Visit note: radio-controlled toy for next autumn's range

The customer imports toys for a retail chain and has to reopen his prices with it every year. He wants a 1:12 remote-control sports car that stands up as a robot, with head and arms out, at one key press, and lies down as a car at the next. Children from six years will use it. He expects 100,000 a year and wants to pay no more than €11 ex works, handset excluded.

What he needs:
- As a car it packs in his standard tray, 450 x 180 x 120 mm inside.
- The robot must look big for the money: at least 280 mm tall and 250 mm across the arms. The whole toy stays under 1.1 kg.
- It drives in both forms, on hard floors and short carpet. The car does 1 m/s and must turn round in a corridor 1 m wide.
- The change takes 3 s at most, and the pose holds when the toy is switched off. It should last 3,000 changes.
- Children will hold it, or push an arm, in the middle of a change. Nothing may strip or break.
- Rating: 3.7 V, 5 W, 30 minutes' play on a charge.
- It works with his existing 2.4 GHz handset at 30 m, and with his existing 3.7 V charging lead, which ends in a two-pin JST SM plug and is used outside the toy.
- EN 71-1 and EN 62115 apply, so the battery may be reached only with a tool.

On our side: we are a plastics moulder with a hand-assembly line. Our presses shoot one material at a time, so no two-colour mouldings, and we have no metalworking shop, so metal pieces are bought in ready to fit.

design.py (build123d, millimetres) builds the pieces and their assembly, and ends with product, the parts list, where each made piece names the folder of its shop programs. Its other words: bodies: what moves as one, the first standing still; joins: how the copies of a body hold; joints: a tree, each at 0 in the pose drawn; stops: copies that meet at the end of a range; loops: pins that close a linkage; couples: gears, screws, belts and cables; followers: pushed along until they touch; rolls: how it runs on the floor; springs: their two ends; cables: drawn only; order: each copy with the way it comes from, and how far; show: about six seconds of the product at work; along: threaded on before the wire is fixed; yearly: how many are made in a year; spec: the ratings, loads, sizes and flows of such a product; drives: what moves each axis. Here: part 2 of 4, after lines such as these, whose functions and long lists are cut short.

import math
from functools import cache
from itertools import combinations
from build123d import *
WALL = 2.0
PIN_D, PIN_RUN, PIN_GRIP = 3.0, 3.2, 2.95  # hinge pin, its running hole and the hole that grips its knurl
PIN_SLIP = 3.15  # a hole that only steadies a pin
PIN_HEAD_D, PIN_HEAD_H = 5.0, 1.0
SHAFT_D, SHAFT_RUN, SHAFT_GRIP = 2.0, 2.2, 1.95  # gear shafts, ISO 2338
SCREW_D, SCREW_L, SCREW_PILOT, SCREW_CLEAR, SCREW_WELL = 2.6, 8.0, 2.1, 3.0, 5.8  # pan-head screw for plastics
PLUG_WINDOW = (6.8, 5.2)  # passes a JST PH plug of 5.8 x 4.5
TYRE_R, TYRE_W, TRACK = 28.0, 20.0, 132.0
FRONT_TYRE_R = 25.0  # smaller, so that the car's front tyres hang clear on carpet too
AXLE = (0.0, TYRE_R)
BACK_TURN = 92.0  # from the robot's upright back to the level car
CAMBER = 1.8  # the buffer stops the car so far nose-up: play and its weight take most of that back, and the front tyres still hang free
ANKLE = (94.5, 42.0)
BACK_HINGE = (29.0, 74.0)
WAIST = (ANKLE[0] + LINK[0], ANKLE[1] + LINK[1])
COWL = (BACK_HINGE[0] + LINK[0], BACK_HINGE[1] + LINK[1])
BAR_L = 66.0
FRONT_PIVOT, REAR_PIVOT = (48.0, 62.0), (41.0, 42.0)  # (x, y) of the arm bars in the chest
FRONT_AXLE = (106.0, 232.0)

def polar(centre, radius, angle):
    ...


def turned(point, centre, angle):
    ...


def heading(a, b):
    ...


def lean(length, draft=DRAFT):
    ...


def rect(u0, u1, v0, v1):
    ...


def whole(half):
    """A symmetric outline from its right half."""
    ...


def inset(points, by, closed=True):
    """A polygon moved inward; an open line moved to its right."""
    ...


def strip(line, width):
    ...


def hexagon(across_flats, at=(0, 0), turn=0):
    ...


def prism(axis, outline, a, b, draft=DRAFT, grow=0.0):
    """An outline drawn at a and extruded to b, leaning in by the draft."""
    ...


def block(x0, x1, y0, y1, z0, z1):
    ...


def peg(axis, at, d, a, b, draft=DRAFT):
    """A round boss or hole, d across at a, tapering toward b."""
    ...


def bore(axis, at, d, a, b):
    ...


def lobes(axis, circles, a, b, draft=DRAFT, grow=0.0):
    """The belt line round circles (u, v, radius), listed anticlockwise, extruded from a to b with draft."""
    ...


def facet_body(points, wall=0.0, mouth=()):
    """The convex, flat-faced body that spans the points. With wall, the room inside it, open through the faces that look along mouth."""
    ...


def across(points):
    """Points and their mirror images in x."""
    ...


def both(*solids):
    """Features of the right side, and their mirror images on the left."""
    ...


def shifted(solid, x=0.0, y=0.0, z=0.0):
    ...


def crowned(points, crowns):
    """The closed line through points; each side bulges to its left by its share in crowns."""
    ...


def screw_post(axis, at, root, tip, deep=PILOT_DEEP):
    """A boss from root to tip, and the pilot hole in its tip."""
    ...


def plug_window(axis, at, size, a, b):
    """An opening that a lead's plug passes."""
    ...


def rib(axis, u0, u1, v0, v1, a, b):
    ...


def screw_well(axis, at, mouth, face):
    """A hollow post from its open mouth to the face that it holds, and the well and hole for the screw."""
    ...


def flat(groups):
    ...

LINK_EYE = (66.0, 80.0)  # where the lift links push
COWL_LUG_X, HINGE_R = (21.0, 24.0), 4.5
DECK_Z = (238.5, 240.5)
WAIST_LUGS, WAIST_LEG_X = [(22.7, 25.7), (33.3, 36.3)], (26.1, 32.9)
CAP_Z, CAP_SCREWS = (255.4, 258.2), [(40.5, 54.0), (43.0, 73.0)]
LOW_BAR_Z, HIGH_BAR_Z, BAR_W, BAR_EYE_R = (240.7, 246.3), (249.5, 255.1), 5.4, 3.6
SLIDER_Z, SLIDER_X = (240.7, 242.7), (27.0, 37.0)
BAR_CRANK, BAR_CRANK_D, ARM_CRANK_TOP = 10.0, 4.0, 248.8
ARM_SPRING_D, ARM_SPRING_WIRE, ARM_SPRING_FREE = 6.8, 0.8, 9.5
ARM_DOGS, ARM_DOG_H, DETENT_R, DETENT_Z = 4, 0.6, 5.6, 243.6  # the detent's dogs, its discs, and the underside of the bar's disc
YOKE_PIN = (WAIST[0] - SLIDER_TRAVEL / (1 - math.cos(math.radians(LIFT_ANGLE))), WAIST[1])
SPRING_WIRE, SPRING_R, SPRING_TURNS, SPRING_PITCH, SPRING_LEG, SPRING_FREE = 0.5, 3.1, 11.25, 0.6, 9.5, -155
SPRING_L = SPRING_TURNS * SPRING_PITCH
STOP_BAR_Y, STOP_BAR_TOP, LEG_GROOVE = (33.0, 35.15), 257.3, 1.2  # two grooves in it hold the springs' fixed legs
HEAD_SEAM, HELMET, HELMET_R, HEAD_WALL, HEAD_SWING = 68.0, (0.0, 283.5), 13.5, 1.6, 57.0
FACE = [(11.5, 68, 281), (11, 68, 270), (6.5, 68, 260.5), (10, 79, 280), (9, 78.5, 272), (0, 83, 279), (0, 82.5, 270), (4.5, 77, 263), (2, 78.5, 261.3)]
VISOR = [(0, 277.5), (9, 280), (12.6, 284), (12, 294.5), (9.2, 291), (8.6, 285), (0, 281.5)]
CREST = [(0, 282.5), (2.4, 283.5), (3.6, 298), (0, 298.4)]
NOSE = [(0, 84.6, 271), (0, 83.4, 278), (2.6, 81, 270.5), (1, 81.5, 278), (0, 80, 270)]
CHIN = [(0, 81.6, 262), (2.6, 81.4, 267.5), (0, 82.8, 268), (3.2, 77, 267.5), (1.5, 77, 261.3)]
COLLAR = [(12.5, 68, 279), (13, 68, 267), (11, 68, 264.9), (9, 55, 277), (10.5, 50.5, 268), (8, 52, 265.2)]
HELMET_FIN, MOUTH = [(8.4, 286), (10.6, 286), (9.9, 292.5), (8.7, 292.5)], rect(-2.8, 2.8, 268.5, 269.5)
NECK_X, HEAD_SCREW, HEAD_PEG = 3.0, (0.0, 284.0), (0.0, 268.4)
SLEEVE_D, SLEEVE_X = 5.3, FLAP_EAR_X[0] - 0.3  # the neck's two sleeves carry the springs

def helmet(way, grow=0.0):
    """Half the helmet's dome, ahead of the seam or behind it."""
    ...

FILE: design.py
def make_head_front():
    post, pilot = screw_post("y", HEAD_SCREW, 83.5, HEAD_SEAM, 11)
    with BuildPart() as room:
        add([helmet(1, -HEAD_WALL), facet_body(across(FACE), HEAD_WALL, [(0, -1, 0)])])
        add([post, peg("y", HEAD_PEG, 3.6, 82, HEAD_SEAM)], mode=Mode.SUBTRACT)
    with BuildPart() as face:
        add([helmet(1), facet_body(across(FACE)), facet_body(across(NOSE)), facet_body(across(CHIN))])
        add([prism("y", whole(VISOR), HEAD_SEAM, 90) & helmet(1, 2.0), prism("y", whole(CREST), HEAD_SEAM, 90) & helmet(1, 1.2)])
        add(prism("y", MOUTH, 86, 79, 0) - shifted(facet_body(across(FACE)), y=-0.5), mode=Mode.SUBTRACT)
        add([room.part, pilot, *both(prism("y", [(2.5, 275.4), (8, 276.6), (8, 278), (2.5, 276.6)], 86, 80.6, 0) - shifted(facet_body(across(FACE)), y=-0.6))], mode=Mode.SUBTRACT)
        add(peg("y", HEAD_PEG, 2.3, HEAD_SEAM + 0.5, HEAD_SEAM - 2.5))
    return face.part


def neck_hole():
    """The right half of the neck's bore: it widens toward the end of the sleeve, which leads the pin in."""
    return peg("x", COWL, PIN_SLIP, 0, SLEEVE_X + 1, -0.6)


def make_head_back():
    well, holes = screw_well("y", HEAD_SCREW, 50, HEAD_SEAM)
    y, z = COWL
    heel = [(53, 269), (y, z + 3), (y - 6, z - 1), (STOP_BAR_Y[0] - 2.5, STOP_BAR_TOP - 2.5), (STOP_BAR_Y[0], STOP_BAR_TOP - 2.5), (STOP_BAR_Y[0], STOP_BAR_TOP + 0.3), (y, z - 4.1), (55, 260.2), (55, 266)]
    side = lobes("x", [(y, z, HINGE_R - 0.5), (53, 269.5, 4)], -5, 5, 0).fuse(prism("x", heel, -5, 5, 0))
    seat = z + SPRING_R + SPRING_WIRE / 2
    with BuildPart() as room:
        add([helmet(-1, -HEAD_WALL), facet_body(across(COLLAR), HEAD_WALL, [(0, 1, 0)])])
        add([well, peg("y", HEAD_PEG, 5.4, 50, HEAD_SEAM)], mode=Mode.SUBTRACT)
    with BuildPart() as head:
        add([helmet(-1), facet_body(across(COLLAR)), side & rib("y", -NECK_X + 0.6, NECK_X - 0.6, 240, 280, HEAD_SEAM, 28), prism("y", rect(-5.5, 5.5, seat - 0.1, seat + 2.4), 53, y + 6)])
        add([prism("y", whole([(0, 290), (CREST[2][0], 290), *CREST[2:]]), HEAD_SEAM, 46) & helmet(-1, 1.2), *both(prism("y", rect(11, 14.6, 277, 286), HEAD_SEAM, 61, 4), prism("y", HELMET_FIN, HEAD_SEAM, 55.5, 0.6))])
        add(bore("x", COWL, SLEEVE_D, -SLEEVE_X, SLEEVE_X))
        add([room.part, *holes, peg("y", HEAD_PEG, 2.5, HEAD_SEAM + 0.1, HEAD_SEAM - 7, 0.6), *both(neck_hole())], mode=Mode.SUBTRACT)
    return head.part


def make_hinge_spring():
    """Torsion spring about x: its first leg hangs down at x = 0, its second points forward at the coil's far end."""
    with BuildPart() as spring:
        add(bore("x", (0, 0), 2 * SPRING_R + SPRING_WIRE, SPRING_WIRE / 2, -SPRING_L - SPRING_WIRE / 2) - bore("x", (0, 0), 2 * SPRING_R - SPRING_WIRE, 1, -SPRING_L - 1))
        add([bore("z", (0, -SPRING_R), SPRING_WIRE * 0.98, 0, -SPRING_LEG), bore("y", (-SPRING_L, SPRING_R), SPRING_WIRE * 0.98, 0, SPRING_LEG)])
    return spring.part


# ---------------------------------------------------------------- the arms (the right one; the left is its mirror image) and the wheels
DOOR_X = 143.5
DOOR_ROWS = [  # y from the front axle; then top edge, shoulder, lower crease and hem, from DOOR_X and the axle's height
    (-140, [(-18.5, 47), (-4, 42), (-10, 14), (-15, -18)]),
    (-99, [(-15.5, 40), (-4.5, 33), (-7.5, 10), (-12.5, -18)]),
    (-60, [(-12.5, 33.5), (-4.5, 26), (-5, 8), (-8.5, -18)]),
    (-30, [(-14, 35), (-4, 28.5), (-1, 10), (-2, -18)]),
    (-2, [(-17, 36.6), (-2.5, 33.6), (0.5, 12), (0, -18)]),
    (22, [(-16, 34.6), (-3, 29.5), (0, 10), (-0.5, -18)]),
    (42, [(-14, 26), (-6, 19), (-3, 4), (-3, -18)]),
]
DOOR_CROWNS = [0.025, 0.025, 0.015]
DOOR_SIDE = [(-132, 50), (-137, 41.5), (-127, 31), (-114.5, 1), (-113, -4), (-108.5, -12), (-30, -13), (38.5, -16), (39, 3), (35.5, 18.5), (27, 30), (15, 36.5), (5, 50)]
SKIRT_LEDGES = [(-12.2, -9.6, -4.5), (-3.5, -1.2, -7)]  # bottom, top, and how far out each stands
SIDE_MARKER = [(29.8, 10.8), (35.5, 10.8), (35, 13.2), (28.8, 13.2)]
HOUSING_X, HOUSING_R, HOUSING_HEM = 119.0, 30.2, -14.0
SILL_X = HOUSING_X + 3  # inner edge of the door's sill
HUB_D, HUB_X, HUB_BOX, STUB_SEAT = 9.6, 110.0, 5.0, 113.0
HUB_WEBS, HUB_RIBS = (9.0, 16.5), (-4.2, -1.4, 1.4, 4.2)  # y of the webs in the hub's box, z of the ribs on its front
WHEEL_X = TRACK / 2 + BAR_L
RIM_FLOOR = 6.6  # from the wheel's middle to the floor of its bore: each rim is pressed on until the axle stops there
STUB_L = WHEEL_X + RIM_FLOOR - STUB_SEAT + 0.1
OUTER_FRONT, OUTER_REAR = (FRONT_PIVOT[0] + BAR_L, FRONT_PIVOT[1]), (REAR_PIVOT[0] + BAR_L, REAR_PIVOT[1])
SHELF_Y = (36.0, 68.0)
ARM_BOX = [(36, 238.8), (58, 238.8), (63, 223.5), (84, 223.5), (92, 258.4), (41, 258.4), (36, 252)]
SHELVES = [(238.8, 240.4), (246.6, 249.2), CAP_Z]
DOOR_SCREWS = [(69.0, 230.0), (44.0, 252.3)]
MIRROR_Y, MIRROR_PEG = 54.0, 262.0
MIRROR_POD = [(132.5, 274.6), (134.5, 278), (143.5, 278.3), (147, 275.2), (144.5, 272), (135.5, 271.5)]
MIRROR_STALK = [(131.6, 265.1), (137.6, 260.1), (137.2, 265), (139, 273), (134.8, 273), (131.6, 266.8)]
RIM_R, RIM_WALL, RIM_HUB_D, SPOKES, TYRE_WALL, TREAD_BLOCKS = 20.0, 1.6, 7.6, 7, 2.6, 36
TREAD_GROOVES, BEAD_R = [-4.5, 0.0, 4.5], RIM_R - 0.55
RIDGE_R, RIDGE_X = RIM_R + 1.1, TYRE_W / 2 - TYRE_WALL - 0.1  # a raised band between the beads keeps the tyre on


@cache
def door_form(wall=0.0):
    """The door's body as far in as its top edge; with wall, the room behind its skin."""
    wires = []
    for y, line in DOOR_ROWS:
        line = inset(line, wall, closed=False)
        (xa, za), (xb, zb) = line[:2]
        top = (xa + (xa - xb) * 0.25 * bool(wall), za + (za - zb) * 0.25 * bool(wall))
        hem = (line[-1][0], line[-1][1] - 2 * bool(wall))
        points = [top, *line[1:-1], hem, *([(-40, hem[1]), (-40, top[1])] if wall else [(min(top[0], hem[0] - 3), hem[1])])]
        wires.append(crowned([Vector(DOOR_X + x, FRONT_AXLE[0] + y, FRONT_AXLE[1] + z) for x, z in points], DOOR_CROWNS + [0, 0, 0]))
    return Solid.make_loft(wires)


def make_right_door():
    y, z = FRONT_AXLE
    posts, pilots = zip(*(screw_post("x", at, DOOR_X, HOUSING_X + WALL, 12) for at in DOOR_SCREWS))
    ledges = [prism("x", [(y - 115, z + a), (y - 34, z + a - 0.6), (y - 34, z + b - 0.6), (y - 115, z + b)], DOOR_X - 17, DOOR_X + 1, 0.6) & prism("z", [(110, y - 118), (DOOR_X + out, y - 118), (DOOR_X + out + 3, y - 30), (110, y - 30)], 200, 250, 0) for a, b, out in SKIRT_LEDGES]
    flare = peg("x", FRONT_AXLE, 2 * HOUSING_R + 21, DOOR_X - 8, DOOR_X + 3, 32) & shifted(door_form(), x=1.2, z=-0.7)
    sill = prism("x", [(y - 107, z - 12), (y - 35, z - 12.9), (y - 35, z - 10.7), (y - 107, z - 9.8)], DOOR_X, SILL_X, 0.6)
    marker = prism("x", [(y + u, z + v) for u, v in SIDE_MARKER], DOOR_X - 8, DOOR_X + 3) & shifted(door_form(), x=1.8)
    with BuildPart() as room:
        add(door_form(WALL))
        add([*posts, sill], mode=Mode.SUBTRACT)
    with BuildPart() as door:
        add([door_form(), flare, marker, *ledges, *(feature & door_form(WALL / 2) for feature in (*posts, sill))])
        add(prism("x", [(y + u, z + v) for u, v in DOOR_SIDE], 146, 110, 0.7), mode=Mode.INTERSECT)
        add([room.part, lobes("x", [(y, z, HOUSING_R + 0.2), (y, z - 40, HOUSING_R + 1.7)], DOOR_X + 4, HOUSING_X), *pilots, bore("x", (MIRROR_Y, MIRROR_PEG), 3.06, 125, 145)], mode=Mode.SUBTRACT)
    return door.part


def make_right_mirror():
    pod = [(x, MIRROR_Y + y, z) for y, by in ((0, 0), (4.5, 1.6), (-3, 0.3)) for x, z in inset(MIRROR_POD, by)]
    with BuildPart() as mirror_:
        add([prism("y", MIRROR_STALK, MIRROR_Y, MIRROR_Y + way * 3, 6) for way in (1, -1)])
        add([facet_body(pod), bore("x", (MIRROR_Y, MIRROR_PEG), 3.0, 130, 136.4)])
        add(prism("y", inset(MIRROR_POD, 1.4), MIRROR_Y - 3.1, MIRROR_Y - 2), mode=Mode.SUBTRACT)
    return mirror_.part


def shelf_holes():
    return [bore("z", at, PIN_GRIP, low - 1, top + 1).fuse(bore("z", at, PIN_RUN, 236, low - 1)) for at, (low, top) in ((OUTER_FRONT, SHELVES[2]), (OUTER_REAR, SHELVES[1]))]


def make_right_wheel_housing():
    """The wheel's housing and hub, the box that the door is screwed to, and the shelves for the two arm pins."""
    (y0, y1), (y, z), x0, x1 = SHELF_Y, FRONT_AXLE, HOUSING_X, HOUSING_X + WALL
    front = [(OUTER_FRONT[0] - 4, OUTER_FRONT[1] + 3), (OUTER_FRONT[0] - 1, y1 - 1), (x1, y1)]
    plan = [(x1, y0), (OUTER_REAR[0] - 2, y0 + 1), *((OUTER_REAR[0] - 4.2, OUTER_REAR[1] + dy) for dy in (-2, 2)), *front]
    top_plan = [(x1, OUTER_FRONT[1] - 9), (OUTER_FRONT[0] - 4.2, OUTER_FRONT[1] - 3), *front]
    cup = peg("x", FRONT_AXLE, 2 * (HOUSING_R + WALL), DOOR_X + 2, x0) & prism("x", rect(y - 40, y + 40, z + HOUSING_HEM, z + 40), DOOR_X + 2, x0)
    with BuildPart() as housing:
        add([cup, prism("x", ARM_BOX, x0, DOOR_X, -1)])
        add(prism("x", ARM_BOX, x1, DOOR_X + 1, -1, -1.7) - peg("x", FRONT_AXLE, 2 * HOUSING_R + 3.2, x1 - 1, DOOR_X + 2, 0.6), mode=Mode.SUBTRACT)
        add(door_form(WALL + 0.3), mode=Mode.INTERSECT)
        add(peg("x", FRONT_AXLE, 2 * HOUSING_R, DOOR_X + 4, x1), mode=Mode.SUBTRACT)
        add(prism("x", rect(y - 9, y + 26, z - HUB_BOX, z + HUB_BOX), x0 + 0.5, HUB_X + 4))
        add(prism("x", rect(y - 9, y + 26, z - HUB_BOX, z + HUB_BOX), HUB_X + 3.9, x0, 1, -1.6), mode=Mode.SUBTRACT)
        add([rib("x", y + at - 0.7, y + at + 0.7, z - HUB_BOX + 0.5, z + HUB_BOX - 0.5, x0 + 0.5, HUB_X + 4) for at in HUB_WEBS])
        add([rib("x", y + 25, y + 27.4, z + at - 0.7, z + at + 0.7, x0 + 0.5, HUB_X + 4.4) for at in HUB_RIBS])
        add([peg("x", FRONT_AXLE, HUB_D, x0 + 0.5, HUB_X), peg("x", FRONT_AXLE, 6.4, x0 + 1, WHEEL_X - TYRE_W / 2 + 0.2)])
        add([rib("x", y0 - 2, y1 + 2, a, b, x0, 100) & prism("z", outline, 230, 260, 0) for (a, b), outline in zip(SHELVES, (plan, plan, top_plan))])
        add([*shelf_holes(), *(bore("x", at, SCREW_CLEAR, x0 - 1, x1 + 1) for at in DOOR_SCREWS), bore("x", FRONT_AXLE, PIN_RUN, 100, 130), peg("x", FRONT_AXLE, PIN_HEAD_D + 1, HUB_X - 0.1, STUB_SEAT)], mode=Mode.SUBTRACT)
    return housing.part


def arm_bar(low, top):
    """Along x from its inner pin."""
    with BuildPart() as bar:
        add(rib("z", 0, BAR_L, -BAR_W / 2, BAR_W / 2, low, top))
        add([peg("z", (x, 0), 2 * BAR_EYE_R, low, top) for x in (0, BAR_L)])
        add([bore("z", (x, 0), PIN_SLIP, low, top) for x in (0, BAR_L)], mode=Mode.SUBTRACT)
    return bar.part


def make_front_bar():
    with BuildPart() as bar:
        add([arm_bar(*HIGH_BAR_Z), peg("z", (0, 0), 2 * BAR_EYE_R, HIGH_BAR_Z[0], LOW_BAR_Z[0])])
        add(peg("z", (0, 0), PIN_SLIP, HIGH_BAR_Z[0], DECK_Z[1], -0.6), mode=Mode.SUBTRACT)
    return bar.part


def arm_dogs(first, play=0.0):
    """The greased detent between crank and rear bar; its flanks lean 45 degrees, so that 16 to 19 N of spring let an arm yield at 0.1 N m."""
    inner, outer = (2.4, DETENT_R + 1.5) if play else (2.9, DETENT_R - 0.3)
    dog = prism("z", rect(inner, outer, -1.2, 1.2), LOW_BAR_Z[1] + 0.1, LOW_BAR_Z[1] - ARM_DOG_H - play, 45, play)
    return [dog.rotate(Axis.Z, first + 360 * k / ARM_DOGS) for k in range(ARM_DOGS)]


def make_rear_bar():
    with BuildPart() as bar:
        add([*(arm_bar(DETENT_Z, face) for face in LOW_BAR_Z), peg("z", (0, 0), 2 * DETENT_R, DETENT_Z, LOW_BAR_Z[1])])
        add([*arm_dogs(45, 0.02), bore("z", (0, 0), PIN_SLIP, *LOW_BAR_Z)], mode=Mode.SUBTRACT)
    return bar.part


def make_arm_crank():
    """Along x from its pin. Its hub runs up through the spring, so that it rides up its dogs without cocking."""
    low = LOW_BAR_Z[1]
    with BuildPart() as crank:
        add([lobes("z", [(0, 0, DETENT_R), (BAR_CRANK, 0, 2.6)], low, ARM_CRANK_TOP), *arm_dogs(0)])
        add([bore("z", (BAR_CRANK, 0), BAR_CRANK_D, low, SLIDER_Z[0] + 0.1), peg("z", (0, 0), ARM_SPRING_D - 2 * ARM_SPRING_WIRE - 0.2, ARM_CRANK_TOP, CAP_Z[0] - ARM_DOG_H - 0.3, 0.6)])
        add(bore("z", (0, 0), PIN_SLIP, 240, 260), mode=Mode.SUBTRACT)
    return crank.part


def make_left_door():
    return make_right_door().mirror(Plane.YZ)


def make_left_mirror():
    return make_right_mirror().mirror(Plane.YZ)


def make_left_wheel_housing():
    return make_right_wheel_housing().mirror(Plane.YZ)


def make_rim():
    """About x, with its spokes outward at +x."""
    face, back = TYRE_W / 2 - 0.5, 0.5 - TYRE_W / 2
    spoke = prism("x", [(2, -1.5), (RIM_R - 1.2, -0.9), (RIM_R - 1.2, 0.9), (2, 1.5)], face - 5, face - 0.4, 3)
    scallop = prism("x", [(RIM_R - 2.6, -2.6), (RIM_R - 1, -0.6), (RIM_R - 1, 2.6), (RIM_R - 2.6, 0.6)], face + 0.1, face - 0.5)
    with BuildPart() as rim:
        add([peg("x", (0, 0), d, 0, way * x) for d, x in ((2 * RIM_R + 0.3, face), (2 * RIDGE_R, RIDGE_X)) for way in (1, -1)])
        add([peg("x", (0, 0), 2 * (RIM_R - RIM_WALL), back - 0.1, face - 5, 0.6), peg("x", (0, 0), 2 * (RIM_R - 3), face + 0.1, face - 5.1, 1)], mode=Mode.SUBTRACT)
        add([peg("x", (0, 0), 27, face - 5, face - 6.5), peg("x", (0, 0), RIM_HUB_D, face - 5, back), peg("x", (0, 0), RIM_HUB_D, face - 5, face - 0.2, 2)])
        add([spoke.rotate(Axis.X, 360 * k / SPOKES) for k in range(SPOKES)])
        add([scallop.rotate(Axis.X, 180 * k / SPOKES) for k in range(2 * SPOKES)], mode=Mode.SUBTRACT)
        add([bore("x", polar((0, 0), 10.5, 360 * (k + 0.5) / SPOKES), 1.8, face - 7, face - 4) for k in range(SPOKES)], mode=Mode.SUBTRACT)
        add([bore("x", (0, 0), PIN_GRIP, -0.5, RIM_FLOOR), peg("x", (0, 0), RIM_HUB_D - 2.4, face, face - 0.7, 10), peg("x", (0, 0), PIN_RUN + 0.05, -0.5, back - 1, -0.6), peg("x", (0, 0), PIN_RUN + 1, back, back + 0.5, 45)], mode=Mode.SUBTRACT)
    return rim.part


def make_tyre(radius=TYRE_R):
    """A hollow tyre about x, whose beads are stretched onto the rim."""
    with BuildPart() as tyre:
        with BuildSketch() as section:
            with Locations((0, BEAD_R)):
                Rectangle(TYRE_W, radius - BEAD_R, align=(Align.CENTER, Align.MIN))
            fillet(section.vertices().group_by(Axis.Y)[-1], 2.5)
            with Locations((0, RIM_R - 1)):
                Rectangle(TYRE_W - 2 * TYRE_WALL, radius - RIM_R + 1 - TYRE_WALL, align=(Align.CENTER, Align.MIN), mode=Mode.SUBTRACT)
            with Locations([(x, radius) for x in TREAD_GROOVES]):
                Rectangle(0.9, 0.9, mode=Mode.SUBTRACT)
        revolve(axis=Axis.X)
        sipes = both(block(TREAD_GROOVES[-1], TYRE_W, -0.5, 0.5, radius - 0.4, radius + 1))
        add([sipe.rotate(Axis.X, 360 * (k + 0.5) / TREAD_BLOCKS) for sipe in sipes for k in range(TREAD_BLOCKS)], mode=Mode.SUBTRACT)
    return tyre.part


def make_front_tyre():
    return make_tyre(FRONT_TYRE_R)


# ---------------------------------------------------------------- legs and belly: the front link of the parallelogram
LEG_SEAM, LEG_BACK = 103.0, 99.0
RIBCAGE = [(35, 103, 219), (41, 103, 210), (36, 103, 170), (0, 122, 188), (20, 119, 208), (0, 117, 215), (30, 114.5, 214), (36, 112, 199), (20, 118, 174), (0, 120, 173), (31, 110, 173), (33, 103, 155), (17, 114.5, 158), (0, 116, 158)]
ABDOMEN = [(40, 103, 177), (41, 103, 142), (14, 103, 119), (0, 120.5, 168), (22, 117, 168), (37, 110, 170), (37, 109.5, 147), (22, 114, 141), (0, 115, 129), (9, 110, 121), (0, 119.5, 150)]
THIGH = [(15, 103, 134), (41, 103, 150), (41.5, 103, 92), (38, 103, 79), (17, 103, 79), (18, 109, 122), (38, 108.5, 137), (38.5, 108, 98), (27, 111.5, 114), (20, 107.5, 81.5), (35, 107.5, 81.5), (27, 110, 97), (18, 108, 97)]
ARMOUR = [  # how far each plate stands proud, and its outline (x, z)
    (1.8, [(7.5, 170), (9.5, 192), (18.5, 204), (25.5, 191), (19, 170)]),
    *((2.4, [(10.2, z), (10.3, z + 1.2), (z - 159, z + 3.2), (z - 159.4, z + 2)]) for z in (176, 179, 182)),
    *((2.4, rect(29.8, 32.6, z, z + 5)) for z in (150, 159.5)),
    (1.2, [(9, 195), (16.5, 211), (34, 201), (31, 194.5), (27, 194.5), (18.5, 206)]),
    (1.8, [(25, 207.5), (32.5, 212), (36.5, 206), (34.5, 202.5)]),
    (1.2, [(25.5, 165), (35, 171), (38, 168), (38, 151), (25.5, 143)]),
    (1.2, [(16.5, 120), (18, 127), (38.5, 140), (38.5, 129), (27, 119)]),
    (1.0, [(21, 117), (27, 113.5), (32.5, 118), (31, 99.5), (23, 99.5)]),
    (1.4, [(18.5, 81.5), (22.5, 97.5), (31.5, 97.5), (36, 81.5)]),
    (1.0, [(33, 100), (34.5, 119), (39, 124), (39, 96)]),
    (1.5, [(34.8, 103), (35.7, 116), (37.6, 118), (37.6, 101)]),
    (2.0, [(23, 82.5), (25, 89.5), (29.5, 89.5), (31.5, 82.5)]),
    (2.0, [(22.8, 91.5), (23.7, 96.3), (30.5, 96.3), (31.7, 91.5)]),
    *((1.7, strip([(20 + k, 123.5 + 2 * k), (35 + k, 130 + 3 * k)], 1.1)) for k in (-0.5, 1.3)),
    (1.8, strip([(20.5, 206.3), (31, 199.3)], 2)),
]

BREASTBONE, BELT = [(0, 166), (5.5, 171), (7.5, 189), (0, 185.5)], [(0, 127.5), (4, 128), (13, 136), (24, 141), (24, 144), (12, 139.5), (0, 132.5)]
BUCKLE, COLLAR_SLOT = [(0, 146), (5, 146), (8, 152.5), (5, 159.5), (0, 159.5)], [(0, 199.5), (6.5, 199.5), (7.5, 204), (0, 204)]
BUCKLE_RIM, NAVEL = [(0, 142.5), (6.5, 142.5), (10.8, 152.3), (6.5, 161.5), (0, 161.5)], [(0, 134), (2.6, 134.8), (3.4, 137.2), (2.4, 139.6), (0, 140.2)]
BELLY_STUD, HOSE = (13.0, 163.5), [(22.5, 169), (35, 175.5)]
SPEAKER_AT, SPEAKER_D, SPEAKER_H = (0.0, 162.5), 23.0, 5.0
LEG_OUTLINE = [(0, 219), (35, 219), (41, 210), (37.2, 177), (40, 177), (41.5, 92), (38, 79), (0, 79)]
CALF = [(35, 99.5, 87), (35, 99.5, 151), (33, 62, 90), (33, 62, 101), (33.6, 80, 144)]
CALF_RIBS = [*((z, 72) for z in range(93, 118, 4)), (123, 73), (141, 81)]  # z, and y of the rear end
WINDOW_RIB = (17.3, 19.7, 138.0, 213.0)  # x and z
RIB_BERTH = 4.0  # the lamps' leads turn this far outside and below the rib's lower end
FORK_X, FORK_TOP, FORK_HUB_R, HEEL_Y, BRIDGE_BACK = (47.0, 55.0), (79.5, 88.0), LEG_SEAM - ANKLE[0], 77.0, 89.0
LEG_SCREWS = across([(26.0, 198.0, 104.0), (25.0, 110.0, LEG_SEAM)])  # (x, z, y of the joint)
LEG_WIRE_HOLE, WAIST_WIRE_HOLE = (31.0, 84.3), (32.5, 207.5)  # (x, z) under the calf and under the waist
HORN_ROOT, TOP_BAR_Z = [(100.5, 213.7, 2.4), (100.5, 221.5, 2.4)], 211.0  # the horn that works the slider stands on the whole height of a solid bar
HEAD_WINDOW = [(0, 176.8), (16, 176.8), (16, TOP_BAR_Z), (0, TOP_BAR_Z)]


def make_belly_plate():
    forms = [across(RIBCAGE), across(ABDOMEN), THIGH, [(-x, y, z) for x, y, z in THIGH]]
    body = facet_body(forms[0]).fuse(*map(facet_body, forms[1:]))
    posts, pilots = zip(*(screw_post("y", (x, z), 118, y, deep) for (x, z, y), deep in zip(LEG_SCREWS, (8.5, 7) * 2)))

    def plate(proud, outline):
        return prism("y", outline, LEG_SEAM + 3, 126, 0.6) & shifted(body, y=proud)

    with BuildPart() as room:
        add([facet_body(points, WALL, [(0, -1, 0)]) for points in forms])
        add([*posts, *both(rib("y", 8, 12, SPEAKER_AT[1] - 0.7, SPEAKER_AT[1] + 0.7, 120, LEG_BACK + WALL + SPEAKER_H))], mode=Mode.SUBTRACT)
    with BuildPart() as belly:
        add([body, *both(*(plate(*armour) for armour in ARMOUR)), plate(1.2, whole(BREASTBONE)), plate(1.2, whole(BELT)), plate(1.5, whole(BUCKLE)), plate(0.7, whole(BUCKLE_RIM)), plate(0.7, whole(NAVEL)), plate(0.9, whole(COLLAR_SLOT))])
        add(both(peg("y", BELLY_STUD, 9.5, 115, 120.6, 5), peg("y", BELLY_STUD, 5.5, 120, 121.6, 10)))
        (xa, za), (xb, zb) = HOSE
        add(both(*(plate(2.2, [polar((xa + (xb - xa) * k / 4, za + (zb - za) * k / 4), 2.5, heading(*HOSE) + t) for t in (65, 115, 245, 295)]) for k in range(5))))
        add([room.part, *pilots], mode=Mode.SUBTRACT)
    return belly.part


def leg_holes():
    return [bore("x", ANKLE, PIN_RUN, FORK_X[0] - 1, FORK_X[1] + 1), bore("x", WAIST, PIN_RUN, WAIST_LEG_X[0] - 1, WAIST_LEG_X[1] + 1), bore("x", YOKE_PIN, PIN_GRIP, 0, 4)]


def make_leg_frame():
    """The legs' back cover, with the fork that straddles the feet and the lugs of the waist."""
    (x0, x1), (y, z) = FORK_X, ANKLE
    wells, screw_holes = zip(*(screw_well("y", (x, z_), LEG_BACK if y_ > LEG_SEAM else 63, y_) for x, z_, y_ in LEG_SCREWS))
    cheek = lobes("x", [(y, z, FORK_HUB_R), (LEG_SEAM - 3, FORK_TOP[1] - 3, 3), (BRIDGE_BACK + 3, FORK_TOP[1] - 5, 3)], 40, 60, 0)
    flanges = [[(20, FORK_TOP[0] + 0.9), (37, FORK_TOP[0] + 0.9), (x0 + 1, FORK_TOP[0] - 3.6)], [(30, FORK_TOP[1] + 0.4), (39, FORK_TOP[1] + 0.4), (43, FORK_TOP[1] - 1.4), (x1 - 3.5, FORK_TOP[1] - 1.4), (x1 - 1.4, FORK_TOP[1] - 3.5)]]
    fork = [prism("y", [(37, FORK_TOP[0]), (x0, FORK_TOP[0] - 4), (x0, z), (x1, z), (x1, FORK_TOP[1] - 3), (x1 - 3, FORK_TOP[1]), (43, FORK_TOP[1]), (41, FORK_TOP[1] + 3), (37, FORK_TOP[1] + 3)], LEG_SEAM, LEG_SEAM - WALL, 0),
            *(rib("y", a, a + 2.4, 30, top, LEG_SEAM, 84) & cheek for a, top in ((x0, FORK_TOP[0] - 2.5), (x1 - 2.4, FORK_TOP[1] - 3))),
            *(prism("y", strip(line, 2.6), LEG_SEAM - 1, BRIDGE_BACK, 0.6) for line in flanges)]
    heel = prism("x", [(y + 1, z - 8.4), (HEEL_Y, z - 8.9), (HEEL_Y, z - 6.7), (y + 1, z - 6.0)], -x0, -x1, 0)  # it works the robot switch
    window_rib = rib("y", *WINDOW_RIB, 75, 110)
    waist = [rib("y", a, a + 2.4, 210, 240, 108, 97) & lobes("x", [(*WAIST, HINGE_R), (100.6, 218.5, 1.6)], 20, 40, 0) for a in (WAIST_LEG_X[0], WAIST_LEG_X[1] - 2.4)]
    yoke = rib("y", -2.3, 2.3, 210, 240, 104, 84) & lobes("x", [(*YOKE_PIN, 3.5), *HORN_ROOT], -5, 5, 0)
    with BuildPart() as room:
        add([prism("y", whole(LEG_OUTLINE), LEG_SEAM + 1, LEG_BACK + WALL, 1, -WALL), facet_body(across([(x, y_ + 2 * (y_ > 90), z_) for x, y_, z_ in CALF]), WALL, [(0, 1, 0)])])
        add([*wells, *both(window_rib), rib("y", -28, 28, 215, 220, LEG_BACK, LEG_SEAM + 1), rib("y", -WINDOW_RIB[1] + 1, WINDOW_RIB[1] - 1, TOP_BAR_Z - 1, 216, LEG_BACK, LEG_SEAM + 1), peg("y", SPEAKER_AT, SPEAKER_D + 2.8, LEG_BACK, LEG_SEAM + 1.5)], mode=Mode.SUBTRACT)
    with BuildPart() as frame:
        add([prism("y", whole(LEG_OUTLINE), LEG_SEAM, LEG_BACK), facet_body(across(CALF)), *both(*fork, *waist, window_rib & block(0, 30, LEG_BACK + 0.3, 120, 130, 220)), yoke, heel])
        add([*(well & block(-50, 50, LEG_BACK, 110, 150, 230) for well in wells[::2]), peg("y", SPEAKER_AT, SPEAKER_D + 2.8, LEG_BACK + 1, LEG_SEAM + 1.5)])
        add(both(*(prism("y", rect(30, 35.3, z_ - 0.9, z_ + 0.9), LEG_BACK + 1, end, 0.8) for z_, end in CALF_RIBS)))
        add([room.part, peg("y", SPEAKER_AT, SPEAKER_D + 0.4, LEG_SEAM + 2, LEG_BACK + WALL), prism("y", whole(HEAD_WINDOW), LEG_SEAM + 1, LEG_BACK - 1)], mode=Mode.SUBTRACT)
        add([bore("y", at, 2.2, 97, 102) for at in [SPEAKER_AT, *(polar(SPEAKER_AT, 6, 45 * k) for k in range(8))]], mode=Mode.SUBTRACT)
        add([*flat(screw_holes), *both(*leg_holes()), *(plug_window("y", at, PLUG_WINDOW, LEG_SEAM, LEG_BACK - 0.2) for at in (LEG_WIRE_HOLE, WAIST_WIRE_HOLE))], mode=Mode.SUBTRACT)
    return frame.part


# Teeth, worm, clutch, bearings, the arms' detents and the caster's pivot are filled with silicone grease as they are put together.
MOTOR_W, MOTOR_FLATS, MOTOR_L, MOTOR_SHAFT = 20.0, 15.0, 25.0, 9.5  # 130-size can
PINION_SHIFT, PRESSURE_ANGLE, BACKLASH = 0.35, 20.0, 0.24  # backlash in modules
GATE_SINK = 0.3
WHEEL_MODULE, WHEEL_STAGES = 0.5, [(10, 30), (10, 30), (12, 32)]
WHEEL_SHAFTS = [(AXLE[0] - sum(WHEEL_MODULE * (a + b) / 2 for a, b in WHEEL_STAGES[k:]), AXLE[1]) for k in range(4)]  # motor, two lay shafts, axle
WHEEL_RATIO = math.prod(b / a for a, b in WHEEL_STAGES)
MOTOR_FACE, GEAR_ROOM, BOX_X, BOX_Y, BOX_HALF = 29.0, (32.0, 48.0), 51.4, (-43.5, 11.0), 11.0
BOX_SCREWS, BOX_EAR = across([(33.0, -47.5), (42.0, 15.0)]), 1.4
LAY_SHAFT_X, LAY_SHAFT_L, AXLE_HEAD_X = 30.1, 20.0, MOTOR_FACE - 0.4
HALF_AXLE_L = TRACK / 2 + RIM_FLOOR - AXLE_HEAD_X
BOARD_Z, BOARD_T, BOARD_W, BOARD_Y = 46.5, 1.6, 68.0, (-41.0, 7.0)
BOARD_SCREWS = across([(30.0, -37.0), (30.0, 3.0)])
WHEEL_WIRE_HOLE, AERIAL_PAD, AERIAL_HOLE = (0.0, -31.0), (-26.8, -31.6), 0.7
SOCKET_PITCH, SUPPLY_PITCH = 2.0, 2.5  # two ways each: JST PH, 2 A, and for the supply JST XH, 3 A
SOCKETS = {"supply": (13.0, -1.0), "right motor": (8.0, -36.0), "left motor": (-5.0, -36.0), "lift motor": (-4.5, -1.0),
           "car switch": (21.5, -1.0), "robot switch": (-21.5, -1.0), "speaker": (4.0, -1.0), "lamp": (-13.0, -1.0)}

LIFT_OUT = (56.0, 47.5)
WORM_MODULE, WORM_PITCH_D, WORM_L, WORM_WHEEL = 0.5, 6.0, 9.0, 28
LIFT_STAGES = [(0.5, 10, 36), (0.6, 9, 41), (1.0, 10, 30)]  # module, pinion, wheel
LIFT_CENTRES = [m * (a + b) / 2 for m, a, b in LIFT_STAGES]
CLUTCH_AT = polar(LIFT_OUT, LIFT_CENTRES[2], -8)
LAY_AT = polar(CLUTCH_AT, LIFT_CENTRES[1], 45)
WORM_WHEEL_AT = polar(LAY_AT, LIFT_CENTRES[0], 118)
WORM_AT = (WORM_WHEEL_AT[0], WORM_WHEEL_AT[1] + (WORM_MODULE * WORM_WHEEL + WORM_PITCH_D) / 2)
LIFT_MOTOR_FACE = WORM_AT[0] - 7.6
LIFT_RATIO = WORM_WHEEL * math.prod(b / a for _, a, b in LIFT_STAGES)
CASE_X, CASE_ROOM = 12.2, 10.4
CASE_SCREWS, CASE_FEET, CASE_FOOT_X = [(39.0, 33.5), (94.0, 33.5), (94.0, 80.5), (38.0, 66.0)], (48.0, 84.5), 17.0
CASE_WIRE_Z, CASE_PAD = 54.0, 0.3
FOOT_W, FOOT_T, GUSSET_T, GUSSET_H = 11.0, 2.6, 1.7, 10.0  # each foot is braced by two gussets
CASE_BOSS_X, LIFT_SHAFT_L = 14.6, 26.0
CASE_DOWELS, CASE_PILOTS, PILOT_D = [(40.0, 76.0), (95.0, 70.5)], (48.0, 69.0), 3.0  # pegs from half to half, and y of two pegs on the chassis
HEX_AF, JOURNAL_D = 5.0, 8.6
DOGS, DOG_R, DOG_H, DOG_FACE, CLUTCH_SLEEVE_D, CLUTCH_SLEEVE_END = 12, (6.4, 9.1), 0.7, -0.9, 5.2, 4.6
CRANK_L, LIFT_LINK_L, CRANK_X, LIFT_LINK_X, LINK_PIN_L = 34.0, 41.0, (20.6, 24.6), (16.4, 20.3), 8.0
HEX_END = CRANK_X[1] - 1.2  # the shaft is shut in between the floors of both cranks
CLUTCH_SPRING_X, CLUTCH_SPRING_D, CLUTCH_SPRING_WIRE, CLUTCH_SPRING_FREE, CLUTCH_SHAFT_L = (0.9, 8.9), 9.4, 1.0, 13.5, 2 * CASE_BOSS_X
LAY_WHEEL_X = (5.4, 8.4)  # clear of the clutch wheel when that rides up its dogs
BUFFER = [(62.5, 84), (67.5, 84), (67.5, 89.54), (62.5, 89.94)]  # (y, z): the calf stops on it in robot form, the cabin in car form


def crank_angle(eye):
    reach = math.dist(LIFT_OUT, eye)
    return heading(LIFT_OUT, eye) - math.degrees(math.acos((CRANK_L**2 + reach**2 - LIFT_LINK_L**2) / (2 * CRANK_L * reach)))


ROBOT_EYE = turned(LINK_EYE, BACK_HINGE, BACK_TURN)
CRANK_UP = crank_angle(ROBOT_EYE)
CRANK_SWING = CRANK_UP - crank_angle(turned(LINK_EYE, BACK_HINGE, CAMBER))
CRANK_TIP = polar(LIFT_OUT, CRANK_L, CRANK_UP)


def teeth(module, count, x0, x1, shift=0.0):
    """An involute spur gear about x, with a tooth along +y."""
    alpha, pitch = math.radians(PRESSURE_ANGLE), module * count / 2
    base, root, tip = pitch * math.cos(alpha), pitch - module * (1.25 - shift), pitch + module * (1 + shift) - 0.12 * module * (shift > 0)

    def half(radius):
        roll = math.acos(min(base / radius, 1))
        return math.degrees((math.pi / 2 + 2 * shift * math.tan(alpha) - BACKLASH / 2) / count + math.tan(alpha) - alpha - math.tan(roll) + roll)

    start, edges = max(root, base), []
    flank = [(r, half(r)) for r in (start, (start + tip) / 2, tip)]
    for k in range(count):
        up, down = ([Vector(x0, *polar((0, 0), r, 360 * k / count + side * t)) for r, t in flank] for side in (-1, 1))
        feet = [Vector(x0, *polar((0, 0), root, 360 * j / count + side * flank[0][1])) for j, side in ((k, -1), (k, 1), (k + 1, -1))]
        edges += [Edge.make_three_point_arc(*up), Edge.make_line(up[2], down[2]), Edge.make_three_point_arc(*down[::-1]), Edge.make_line(feet[1], feet[2])]
        if root < base:
            edges += [Edge.make_line(feet[0], up[0]), Edge.make_line(down[0], feet[1])]
    return Solid.extrude(Face(Wire(edges)), Vector(x1 - x0, 0, 0))


def in_mesh(phase, at, count, other_at, other_count):
    """How the other gear stands when this one has a tooth at the angle phase."""
    line = heading(at, other_at)
    return line + 180 + 180 / other_count + (line - phase) * count / other_count


def drawn_bore(d, x0, x1, relief):
    """A long bore about x: true to size between x0 and x1, and drafted from there to both ends."""
    return [bore("x", (0, 0), d, x0, x1), peg("x", (0, 0), d + relief, x0, x0 - 16, -0.6), peg("x", (0, 0), d + relief, x1, x1 + 16, -0.6)]


def gear(rings, hubs, hole, land, relief=0.0, gated=None):
    """gated: x of the hub's end that carries the gate; a groove keeps its scar off the thrust face."""
    with BuildPart() as wheel:
        add([*(teeth(*ring) for ring in rings), *(peg("x", (0, 0), *hub, 1.2) for hub in hubs)])
        add(drawn_bore(hole, *land, relief), mode=Mode.SUBTRACT)
        if gated:
            add(block(gated - GATE_SINK, gated + GATE_SINK, 0, 6, -0.7, 0.7), mode=Mode.SUBTRACT)
    return wheel.part


def make_motor_pinion():
    return gear([(WHEEL_MODULE, WHEEL_STAGES[0][0], 33, 38, PINION_SHIFT)], [], SHAFT_GRIP, (32, 39))


def make_first_wheel_gear():
    return gear([(WHEEL_MODULE, WHEEL_STAGES[0][1], 34, 37, -PINION_SHIFT), (WHEEL_MODULE, WHEEL_STAGES[1][0], 37, 41.7, PINION_SHIFT)], [(4.2, 34, GEAR_ROOM[0] + 0.3), (4.05, 41.7, GEAR_ROOM[1] - 0.3)], SHAFT_RUN - 0.1, (32, 38), gated=GEAR_ROOM[0] + 0.3)


def make_second_wheel_gear():
    return gear([(WHEEL_MODULE, WHEEL_STAGES[1][1], 38.6, 41.6, -PINION_SHIFT), (WHEEL_MODULE, WHEEL_STAGES[2][0], 41.6, GEAR_ROOM[1] - 0.3, PINION_SHIFT)], [(4.05, 38.6, GEAR_ROOM[0] + 0.3)], SHAFT_RUN - 0.1, (37, 43), gated=GEAR_ROOM[0] + 0.3)


def make_axle_gear():
    return gear([(WHEEL_MODULE, WHEEL_STAGES[2][1], 43, 47, -PINION_SHIFT)], [(5.8, 43, GEAR_ROOM[0] + 0.3), (5.8, 47, GEAR_ROOM[1] - 0.3)], PIN_GRIP, (40, 48), 0.3, GEAR_ROOM[1] - 0.3)


def wheel_box_half(upper):
    """Half the housing of both wheel drives; it parts on the plane of the shafts."""
    way, z = 1 if upper else -1, AXLE[1]
    (y0, y1), motor = BOX_Y, WHEEL_SHAFTS[0][0]
    floor = z + way * (BOX_HALF - 1.8)
    with BuildPart() as room:
        add([prism("z", rect(-MOTOR_FACE - 0.1, MOTOR_FACE + 0.1, y0 + 1.8, y1 - 1.8), z, floor, 0.6, 0.08), *both(prism("z", rect(*GEAR_ROOM, y0 + 1.8, y1 - 1.8), z, floor, 0.6, 0.05))])
        cradle = lobes("x", [(motor, z + way * 0.01, MOTOR_W / 2 + 0.05), (motor, z - way * 5, MOTOR_W / 2 + 0.2)], 0, 30, 0) & block(0, 30, -50, 0, z - MOTOR_FLATS / 2 - 0.05, z + MOTOR_FLATS / 2 + 0.05)
        ribs = [rib("z", x, x + 1.4, y0, motor + 13, floor + way, z) - cradle for x in (8, 23)]
        stop = rib("z", 2.4, MOTOR_FACE - MOTOR_L - 0.1, y0, motor + 13, floor + way, z + way * 5.3)
        add(both(*ribs, *([] if upper else [stop])), mode=Mode.SUBTRACT)
        reach = AXLE_HEAD_X - PIN_HEAD_H - 0.1
        add(rib("z", -reach, reach, AXLE[0] - 1.1, AXLE[0] + 1.1, floor + way, z), mode=Mode.SUBTRACT)  # a strut between the axles' heads backs them while the rims are pressed on
    with BuildPart() as box:
        add(prism("z", rect(-BOX_X, BOX_X, y0, y1), z, z + way * BOX_HALF))
        add([lobes("z", [(x, y, 3.8), (x, y - math.copysign(5, y), 4.2)], z, z + way * BOX_EAR) for x, y in BOX_SCREWS])
        posts, pilots = zip(*(screw_post("z", at, z + BOX_HALF - 0.5, BOARD_Z) for at in BOARD_SCREWS))
        if upper:
            add(posts)
        add([room.part, *(bore("z", at, SCREW_CLEAR, 20, 36) for at in BOX_SCREWS)], mode=Mode.SUBTRACT)
        add(both(bore("x", WHEEL_SHAFTS[0], 6.1, 28, 33), bore("x", AXLE, PIN_RUN, 28, 53), *(bore("x", at, SHAFT_D + 0.04, LAY_SHAFT_X - 0.1, LAY_SHAFT_X + LAY_SHAFT_L + 0.1) for at in WHEEL_SHAFTS[1:3])), mode=Mode.SUBTRACT)
        if upper:
            add([*pilots, prism("z", rect(-3.5, 3.5, WHEEL_WIRE_HOLE[1] - 8, WHEEL_WIRE_HOLE[1] + 8), z + BOX_HALF + 0.1, floor - 0.1), *both(bore("z", (30.6, 6), 1.3, z - 1, z + 2.5))], mode=Mode.SUBTRACT)
        else:
            add(both(peg("z", (30.6, 6), 1.2, z - 0.5, z + 2, 3)))
    return box.part


def make_wheel_box_base():
    return wheel_box_half(False)


def make_wheel_box_lid():
    return wheel_box_half(True)


def make_worm():
    """Single start, right hand, about z; a gap lies on +x at its middle."""
    lead, pitch = math.pi * WORM_MODULE, WORM_PITCH_D / 2
    root, over, flank = pitch - 1.25 * WORM_MODULE, pitch + 1.15 * WORM_MODULE, math.tan(math.radians(PRESSURE_ANGLE))
    gap = [(r, 0, side * (lead / 4 + 0.035 + (r - pitch) * flank)) for r, side in ((root, -1), (over, -1), (over, 1), (root, 1))]
    turn = Solid.sweep(Face(Wire.make_polygon(gap)), Wire([Edge.make_helix(lead, lead, pitch)]), is_frenet=True)
    with BuildPart() as worm:
        with Locations(Rot(0, 0, 100)):
            Cylinder(pitch + WORM_MODULE, WORM_L)
        for k in range(-4, 4):
            add(shifted(turn, z=k * lead), mode=Mode.SUBTRACT)
        Hole(SHAFT_GRIP / 2)
    return worm.part


def make_worm_wheel():
    module, pinion, _ = LIFT_STAGES[0]
    return gear([(WORM_MODULE, WORM_WHEEL, -1.8, 1.8), (module, pinion, 1.8, 8.7, PINION_SHIFT)], [(4.4, -1.8, 0.3 - CASE_ROOM), (4.05, 8.7, CASE_ROOM - 0.3)], SHAFT_RUN - 0.1, (-3, 4), gated=0.3 - CASE_ROOM)


def make_lift_lay_gear():
    (m1, _, wheel), (m2, pinion, _) = LIFT_STAGES[:2]
    return gear([(m1, wheel, *LAY_WHEEL_X, -PINION_SHIFT), (m2, pinion, -2.5, LAY_WHEEL_X[0], PINION_SHIFT)], [(4.2, -2.5, 0.3 - CASE_ROOM), (4.6, LAY_WHEEL_X[1], CASE_ROOM - 0.3)], SHAFT_RUN - 0.1, (1.5, 7.5), gated=CASE_ROOM - 0.3)


def dogs(play=0.0):
    """The clutch's face teeth; their flanks lean 40 degrees. Greased, they start to ride at 1.0 N m on the cranks (27 N of spring) and jump at 1.1 (30 N); the motor stalls at 1.6."""
    dog = prism("x", rect(*DOG_R, -1.4, 1.4), DOG_FACE - 0.2, DOG_FACE + DOG_H + play, 40, play)
    return [dog.rotate(Axis.X, 360 * k / DOGS) for k in range(DOGS)]


def make_clutch_pinion():
    """The clutch wheel turns on its sleeve, and the collar stops on the sleeve's end, which sets the spring's length."""
    module, pinion, _ = LIFT_STAGES[2]
    with BuildPart() as half:
        add([teeth(module, pinion, 0.3 - CASE_ROOM, -2.6, PINION_SHIFT), peg("x", (0, 0), 2 * DOG_R[1] + 0.6, -2.6, DOG_FACE), peg("x", (0, 0), CLUTCH_SLEEVE_D, DOG_FACE, CLUTCH_SLEEVE_END, 0.6), *dogs()])
        add(drawn_bore(PIN_GRIP, -11, -2.6, 0.15), mode=Mode.SUBTRACT)
    return half.part


def make_clutch_wheel():
    module, _, wheel = LIFT_STAGES[1]
    recess = 2 * DOG_R[1] + 1.4
    with BuildPart() as half:
        add(teeth(module, wheel, -2.7, 3.7, -PINION_SHIFT))
        add([*dogs(0.02), peg("x", (0, 0), recess, 3.8, CLUTCH_SPRING_X[0], 3), peg("x", (0, 0), recess, -2.8, DOG_FACE, 3)], mode=Mode.SUBTRACT)
        add(peg("x", (0, 0), CLUTCH_SPRING_D - 2 * CLUTCH_SPRING_WIRE - 0.2, CLUTCH_SPRING_X[0], CLUTCH_SLEEVE_END - DOG_H - 0.2))
        add(bore("x", (0, 0), CLUTCH_SLEEVE_D + 0.15, -2, 5), mode=Mode.SUBTRACT)
    return half.part


def make_clutch_collar():
    return gear([], [(CLUTCH_SPRING_D + 0.8, CLUTCH_SPRING_X[1], CASE_ROOM - 0.3), (6.6, CLUTCH_SPRING_X[1], CLUTCH_SLEEVE_END)], PIN_GRIP, (3, 11), gated=CASE_ROOM - 0.3)


def coil(outer, wire, length):
    with BuildPart() as spring:
        with BuildSketch():
            Circle(outer / 2)
            Circle(outer / 2 - wire, mode=Mode.SUBTRACT)
        extrude(amount=length)
    return spring.part


def make_clutch_spring():
    return coil(CLUTCH_SPRING_D, CLUTCH_SPRING_WIRE, CLUTCH_SPRING_X[1] - CLUTCH_SPRING_X[0])


def make_arm_spring():
    return coil(ARM_SPRING_D, ARM_SPRING_WIRE, CAP_Z[0] - ARM_CRANK_TOP)


def make_output_gear():
    module, _, wheel = LIFT_STAGES[2]
    end = CASE_ROOM - 0.3
    with BuildPart() as out:
        add([teeth(module, wheel, -end, -3.5, -PINION_SHIFT), peg("x", (0, 0), 10.6, -3.5, end), bore("x", (0, 0), JOURNAL_D, -CASE_X, CASE_X)])
        add([peg("x", (0, 0), 22.5, a, b) - peg("x", (0, 0), 10.6, b, a + (a - b) * 0.1) for a, b in ((-end - 0.1, -7.8), (-3.4, -5.6))], mode=Mode.SUBTRACT)
        add([prism("x", hexagon(HEX_AF + 0.06), -15, -6, 0), prism("x", hexagon(HEX_AF + 0.06), -6, 15, -0.6)], mode=Mode.SUBTRACT)
    return out.part


def make_hex_shaft():
    with BuildPart() as shaft:
        add(prism("x", hexagon(HEX_AF), -HEX_END, HEX_END, 0))
    return shaft.part


def make_lift_crank():
    """About x, pointing along +y; the left one is the same piece, turned about its own length."""
    with BuildPart() as crank:
        add([lobes("x", [(0, 0, 6), (CRANK_L, 0, 4.2)], *CRANK_X), peg("x", (0, 0), 10, CRANK_X[0], CASE_X + 0.3)])
        add([prism("x", hexagon(HEX_AF - 0.06), 18.5, HEX_END, 0), bore("x", (0, 0), 3, 20, 30), prism("x", hexagon(HEX_AF - 0.06), 18.5, 10, -1.5), bore("x", (CRANK_L, 0), PIN_GRIP, 10, 30), lobes("x", [(9, 0, 3), (CRANK_L - 6, 0, 2)], CRANK_X[1] + 0.1, CRANK_X[1] - 1.5)], mode=Mode.SUBTRACT)
    return crank.part


def make_lift_link():
    half = (LIFT_LINK_X[1] - LIFT_LINK_X[0]) / 2
    with BuildPart() as link:
        add([lobes("x", [(0, 0, 4.2), (LIFT_LINK_L, 0, 4.2)], 0, way * half) for way in (1, -1)])
        add([bore("x", (y, 0), PIN_RUN, -5, 5) for y in (0, LIFT_LINK_L)], mode=Mode.SUBTRACT)
    return link.part


def case_half(way):
    """Half the lift gearbox, on the right (1) or the left (-1); the back hinges on its rear horn."""
    y, z = LIFT_MOTOR_FACE, WORM_AT[1]
    low, top = z - MOTOR_FLATS / 2, z + MOTOR_FLATS / 2
    circles = [*((*at, 4.4) for at in CASE_SCREWS[:3]), (y - MOTOR_L - 2, CASE_SCREWS[2][1], 4.4), (*BACK_HINGE, 5.2)]
    shafts = [WORM_WHEEL_AT, LAY_AT]
    inner, outer = way * CASE_ROOM, way * CASE_X
    fixings = [screw_well("x", at, outer, 0) if way > 0 else screw_post("x", at, outer, 0, 9) for at in CASE_SCREWS]
    sole, toe = WELL_TOP + CASE_PAD, way * (CASE_FOOT_X + 3.5)
    brace = prism("y", [(inner, sole), (toe, sole), (toe, sole + FOOT_T), (outer, sole + GUSSET_H), (inner, sole + GUSSET_H)], 30, 100, 0)
    gussets = [rib("x", at - GUSSET_T / 2, at + GUSSET_T / 2, sole + 1, sole + GUSSET_H + 1, inner, toe) & brace for foot in CASE_FEET for at in (foot + side * (FOOT_W - GUSSET_T - 0.4) / 2 for side in (1, -1))]
    with BuildPart() as room:
        add(lobes("x", circles, 0, inner, 0.6, -1.7))
        add([rib("x", y - MOTOR_L - 1.6, y - 1, low - 1.6, low, outer, 0), peg("x", BACK_HINGE, 8, outer, 0), *(post for post, _ in fixings), *(peg("x", at, 5.2, outer, 0) for at in CASE_DOWELS),
             rib("x", y, y + 1.6, low - 1, top + 1, outer, way * 2.2), rib("x", y - MOTOR_L - 1.6, y - MOTOR_L, low - 1, top + 1, outer, way * 5.3)], mode=Mode.SUBTRACT)
    with BuildPart() as case:
        add([lobes("x", circles, 0, outer, 0.6), prism("x", BUFFER, 0, way * (CASE_X - 0.5), 0.6), *(peg("x", at, 5.4, inner, way * CASE_BOSS_X) for at in shafts), peg("x", CLUTCH_AT, 7, inner, way * CASE_BOSS_X)])
        add([*(prism("x", rect(foot - FOOT_W / 2, foot + FOOT_W / 2, sole, sole + FOOT_T), 0, toe, 0.6, lean(CASE_FOOT_X, 0.6)) for foot in CASE_FEET), *gussets])
        add([room.part, bore("y", (0, z), 6.1, y - 1, y + 3), bore("x", LIFT_OUT, JOURNAL_D + 0.2, 0, way * 15), bore("x", CLUTCH_AT, PIN_SLIP, 0, way * 15), peg("x", BACK_HINGE, PIN_RUN - 0.1, way * 13, 0, -0.6)], mode=Mode.SUBTRACT)
        add([*(bore("x", at, SHAFT_D + 0.04, 0, way * (LIFT_SHAFT_L / 2 + 0.2)) for at in shafts), *flat(holes if way > 0 else [holes] for _, holes in fixings), bore("y", (0, CASE_WIRE_Z), 5, 24, 34)], mode=Mode.SUBTRACT)
        add([lobes("z", [(way * CASE_FOOT_X, foot, SCREW_CLEAR / 2), (way * 30, foot, SCREW_CLEAR / 2 + 0.2)], 25, 33, 0) for foot in CASE_FEET], mode=Mode.SUBTRACT)
        mouths = [(LIFT_OUT, JOURNAL_D + 0.2), (CLUTCH_AT, PIN_SLIP), *((at, SHAFT_D + 0.04) for at in shafts)]
        add([*(peg("x", at, d + 0.8, inner - way * 0.1, inner + way * 0.35, 45) for at, d in mouths), *(bore("z", (0, at), PILOT_D + 0.15, sole - 1, sole + 2.6) for at in CASE_PILOTS)], mode=Mode.SUBTRACT)
        if way > 0:
            add([peg("x", at, 2.5, -0.1, 8, 0.6) for at in CASE_DOWELS], mode=Mode.SUBTRACT)
        else:
            add([peg("x", at, 2.45, -0.5, 3, 3) for at in CASE_DOWELS])
    return case.part


def make_right_lift_case():
    return case_half(1)


def make_left_lift_case():
    return case_half(-1)


def hinge_pin(length, point=0.3):
    """A cold-headed pin: the head bears on z = 0, the shank points to -z."""
    # Every round pin or shaft that is pressed in is knurled where it grips; the knurls are drawn plain
    with BuildPart() as pin:
        with BuildSketch(Plane.XZ):
            Polygon(*pin_profile(length, point), align=None)
        revolve(axis=Axis.Z)
    return pin.part


def pin_profile(length, point=0.3):
    r, head = PIN_D / 2, PIN_HEAD_D / 2
    return [(0, -length), (r - point, -length), (r, point - length), (r, 0), (head, 0), (head, PIN_HEAD_H - 0.3), (head - 0.3, PIN_HEAD_H), (0, PIN_HEAD_H)]


ELBOW_PIN_L, HINGE_PIN_L, ARM_PIN_L, BACK_PIN_L, COWL_PIN_L = 10.4, 15.0, 19.6, 32.0, 48.8
COWL_POINT = 0.7  # it is fed loosely through lug, towers, flap and neck, and grips only in the far lug
CASTER_PIN_L, YOKE_PIN_L = 12.0, 16.0


def make_caster_pin():
    return dowel(SHAFT_D, CASTER_PIN_L)


def make_yoke_pin():
    return dowel(PIN_D, YOKE_PIN_L)


def make_clutch_shaft():
    return dowel(PIN_D, CLUTCH_SHAFT_L)


def make_link_pin():
    return hinge_pin(LINK_PIN_L)


def make_elbow_pin():
    return hinge_pin(ELBOW_PIN_L)


def make_hinge_pin():
    return hinge_pin(HINGE_PIN_L)


def make_arm_pin():
    return hinge_pin(ARM_PIN_L)


def make_stub_axle():
    return hinge_pin(STUB_L)


def make_back_pin():
    return hinge_pin(BACK_PIN_L)


def make_half_axle():
    return hinge_pin(HALF_AXLE_L)


def make_cowl_pin():
    return hinge_pin(COWL_PIN_L, COWL_POINT)


# ---------------------------------------------------------------- the base: chassis, battery door, feet and caster
FLOOR_Z = (10.5, 12.5)
FLOOR_PLAN = [(0, -38), (54, -38), (54, 32.5), (78.2, 32.5), (78.2, 111), (56, 111), (56, 117.5), (48.5, 117.5), (46.5, 111), (46.5, 98.5), (39, 98.5), (37, 114), (7, 125.4), (0, 125.4)]
DIFFUSER = [(-36.5, 10.5), (-38.5, 10.5), (-70, 35.3), (-90, 35.3), (-90, 37.3), (-69.3, 37.3), (-37.8, 12.5), (-36.5, 12.5)]  # (y, z) of the ramp
DIFFUSER_PLAN = [(0, -36), (71, -36), (67, -69.5), (48, -76.5), (24, -80), (0, -80.5)]
DIFFUSER_FINS = [(13, 15, -76), (21.5, 23, -76), (34.5, 24, -75), (50, 26.5, -73)]  # x, z of the tip, y of the tip
WEIGHT_X, WEIGHT_Y, WEIGHT_Z = 27.0, (-69.5, -49.5), (38.0, 48.0)  # the steel bar over the diffuser, which loads the driven tyres
WEIGHT_SCREWS = across([(18.0, sum(WEIGHT_Y) / 2)])
WELL_X, WELL_Y, WELL_TOP = 30.0, (17.0, 72.0), 28.6  # battery well
CELL_D, CELL_L, CELL_Y, CELL_ROOM = 14.5, 53.0, 27.0, 54.2  # 14500 cell with its protection board, and the length between the well's ribs
WELL_WIRE_HOLE, WELL_WINDOW, PLUG_AT = (25.0, 55.0), (7.0, 10.0), (0.0, 55.0)  # either plug of the battery lead passes the window
DOOR_SCREW, DOOR_HOOK_X, DOOR_T, DOOR_SLIDE = (0.0, 79.0), (14.0, 22.0), 1.8, 2.1
CAPTIVE_L, CAPTIVE_NECK, RETAINER_D, INSERT_L = 10.0, 6.5, 6.0, 4.0  # the door's M3 screw, the washer that keeps it in the door, and its brass insert
INSERT_Z = FLOOR_Z[0] - DOOR_T + CAPTIVE_NECK
POWER_AT, POWER_Z, POWER_HOLES = (45.0, 55.0), 20.0, 19.0  # slide switch
ANKLE_LUGS = [(43.5, 46.5), (55.5, 58.5)]
SWITCH_SIZE, SWITCH_HOLES, SWITCH_PITCH = (5.8, 12.8, 6.5), [(-3.25, 1.5), (3.25, 1.5)], 5.08  # D2F-size micro switch
SWITCH_PEG_D, STAKE_D, STAKE_H = 1.9, 3.0, 0.6
LEVER_HINGE, LEVER_L, LEVER_FREE, LEVER_PRESSED = (-5.7, 6.8), 12.8, 17.0, 1.8
SWITCH_X, SWITCH_Z, CAR_SWITCH_Y, ROBOT_SWITCH_Y = 51.2, 25.75, 103.5, 85.0
SWITCH_PLACES = [(SWITCH_X, CAR_SWITCH_Y), (-SWITCH_X, ROBOT_SWITCH_Y)]
CLIP_X, CLIP_Y, CLIP_FLOOR = 51.0, 71.0, 21.7  # the slot that grips the ankle's leads
FEET_SCREWS = across([(28.0, 105.6, 36.0)]) + [(0.0, 120.0, 28.0)]  # a triangle
NOSE_RIB_T, NOSE_RIB_TOP = 1.8, 27.5  # deep ribs carry the caster's load from the feet back to the lift gearbox and the battery well
SILL_STOP = [(49.5, 115.2), (53.6, 115.2), (53.6, 112), (SILL_X - BAR_L - 0.3, 112), (SILL_X - BAR_L - 0.3, 117), (49.5, 117)]  # the tail of each door shuts on it
FEET_HEM, FEET_BACK = 5.0, 101.6
HEEL = [(14, 96, 5), (45.5, 96, 5), (45, 128, 5), (14, 130, 5), (21, 96, 62), (37, 96, 62), (22, 105, 60), (36, 105, 60), (43, 96, 50), (18, 119, 43), (41.5, 119, 43), (20, 128, 23), (42, 127, 23)]
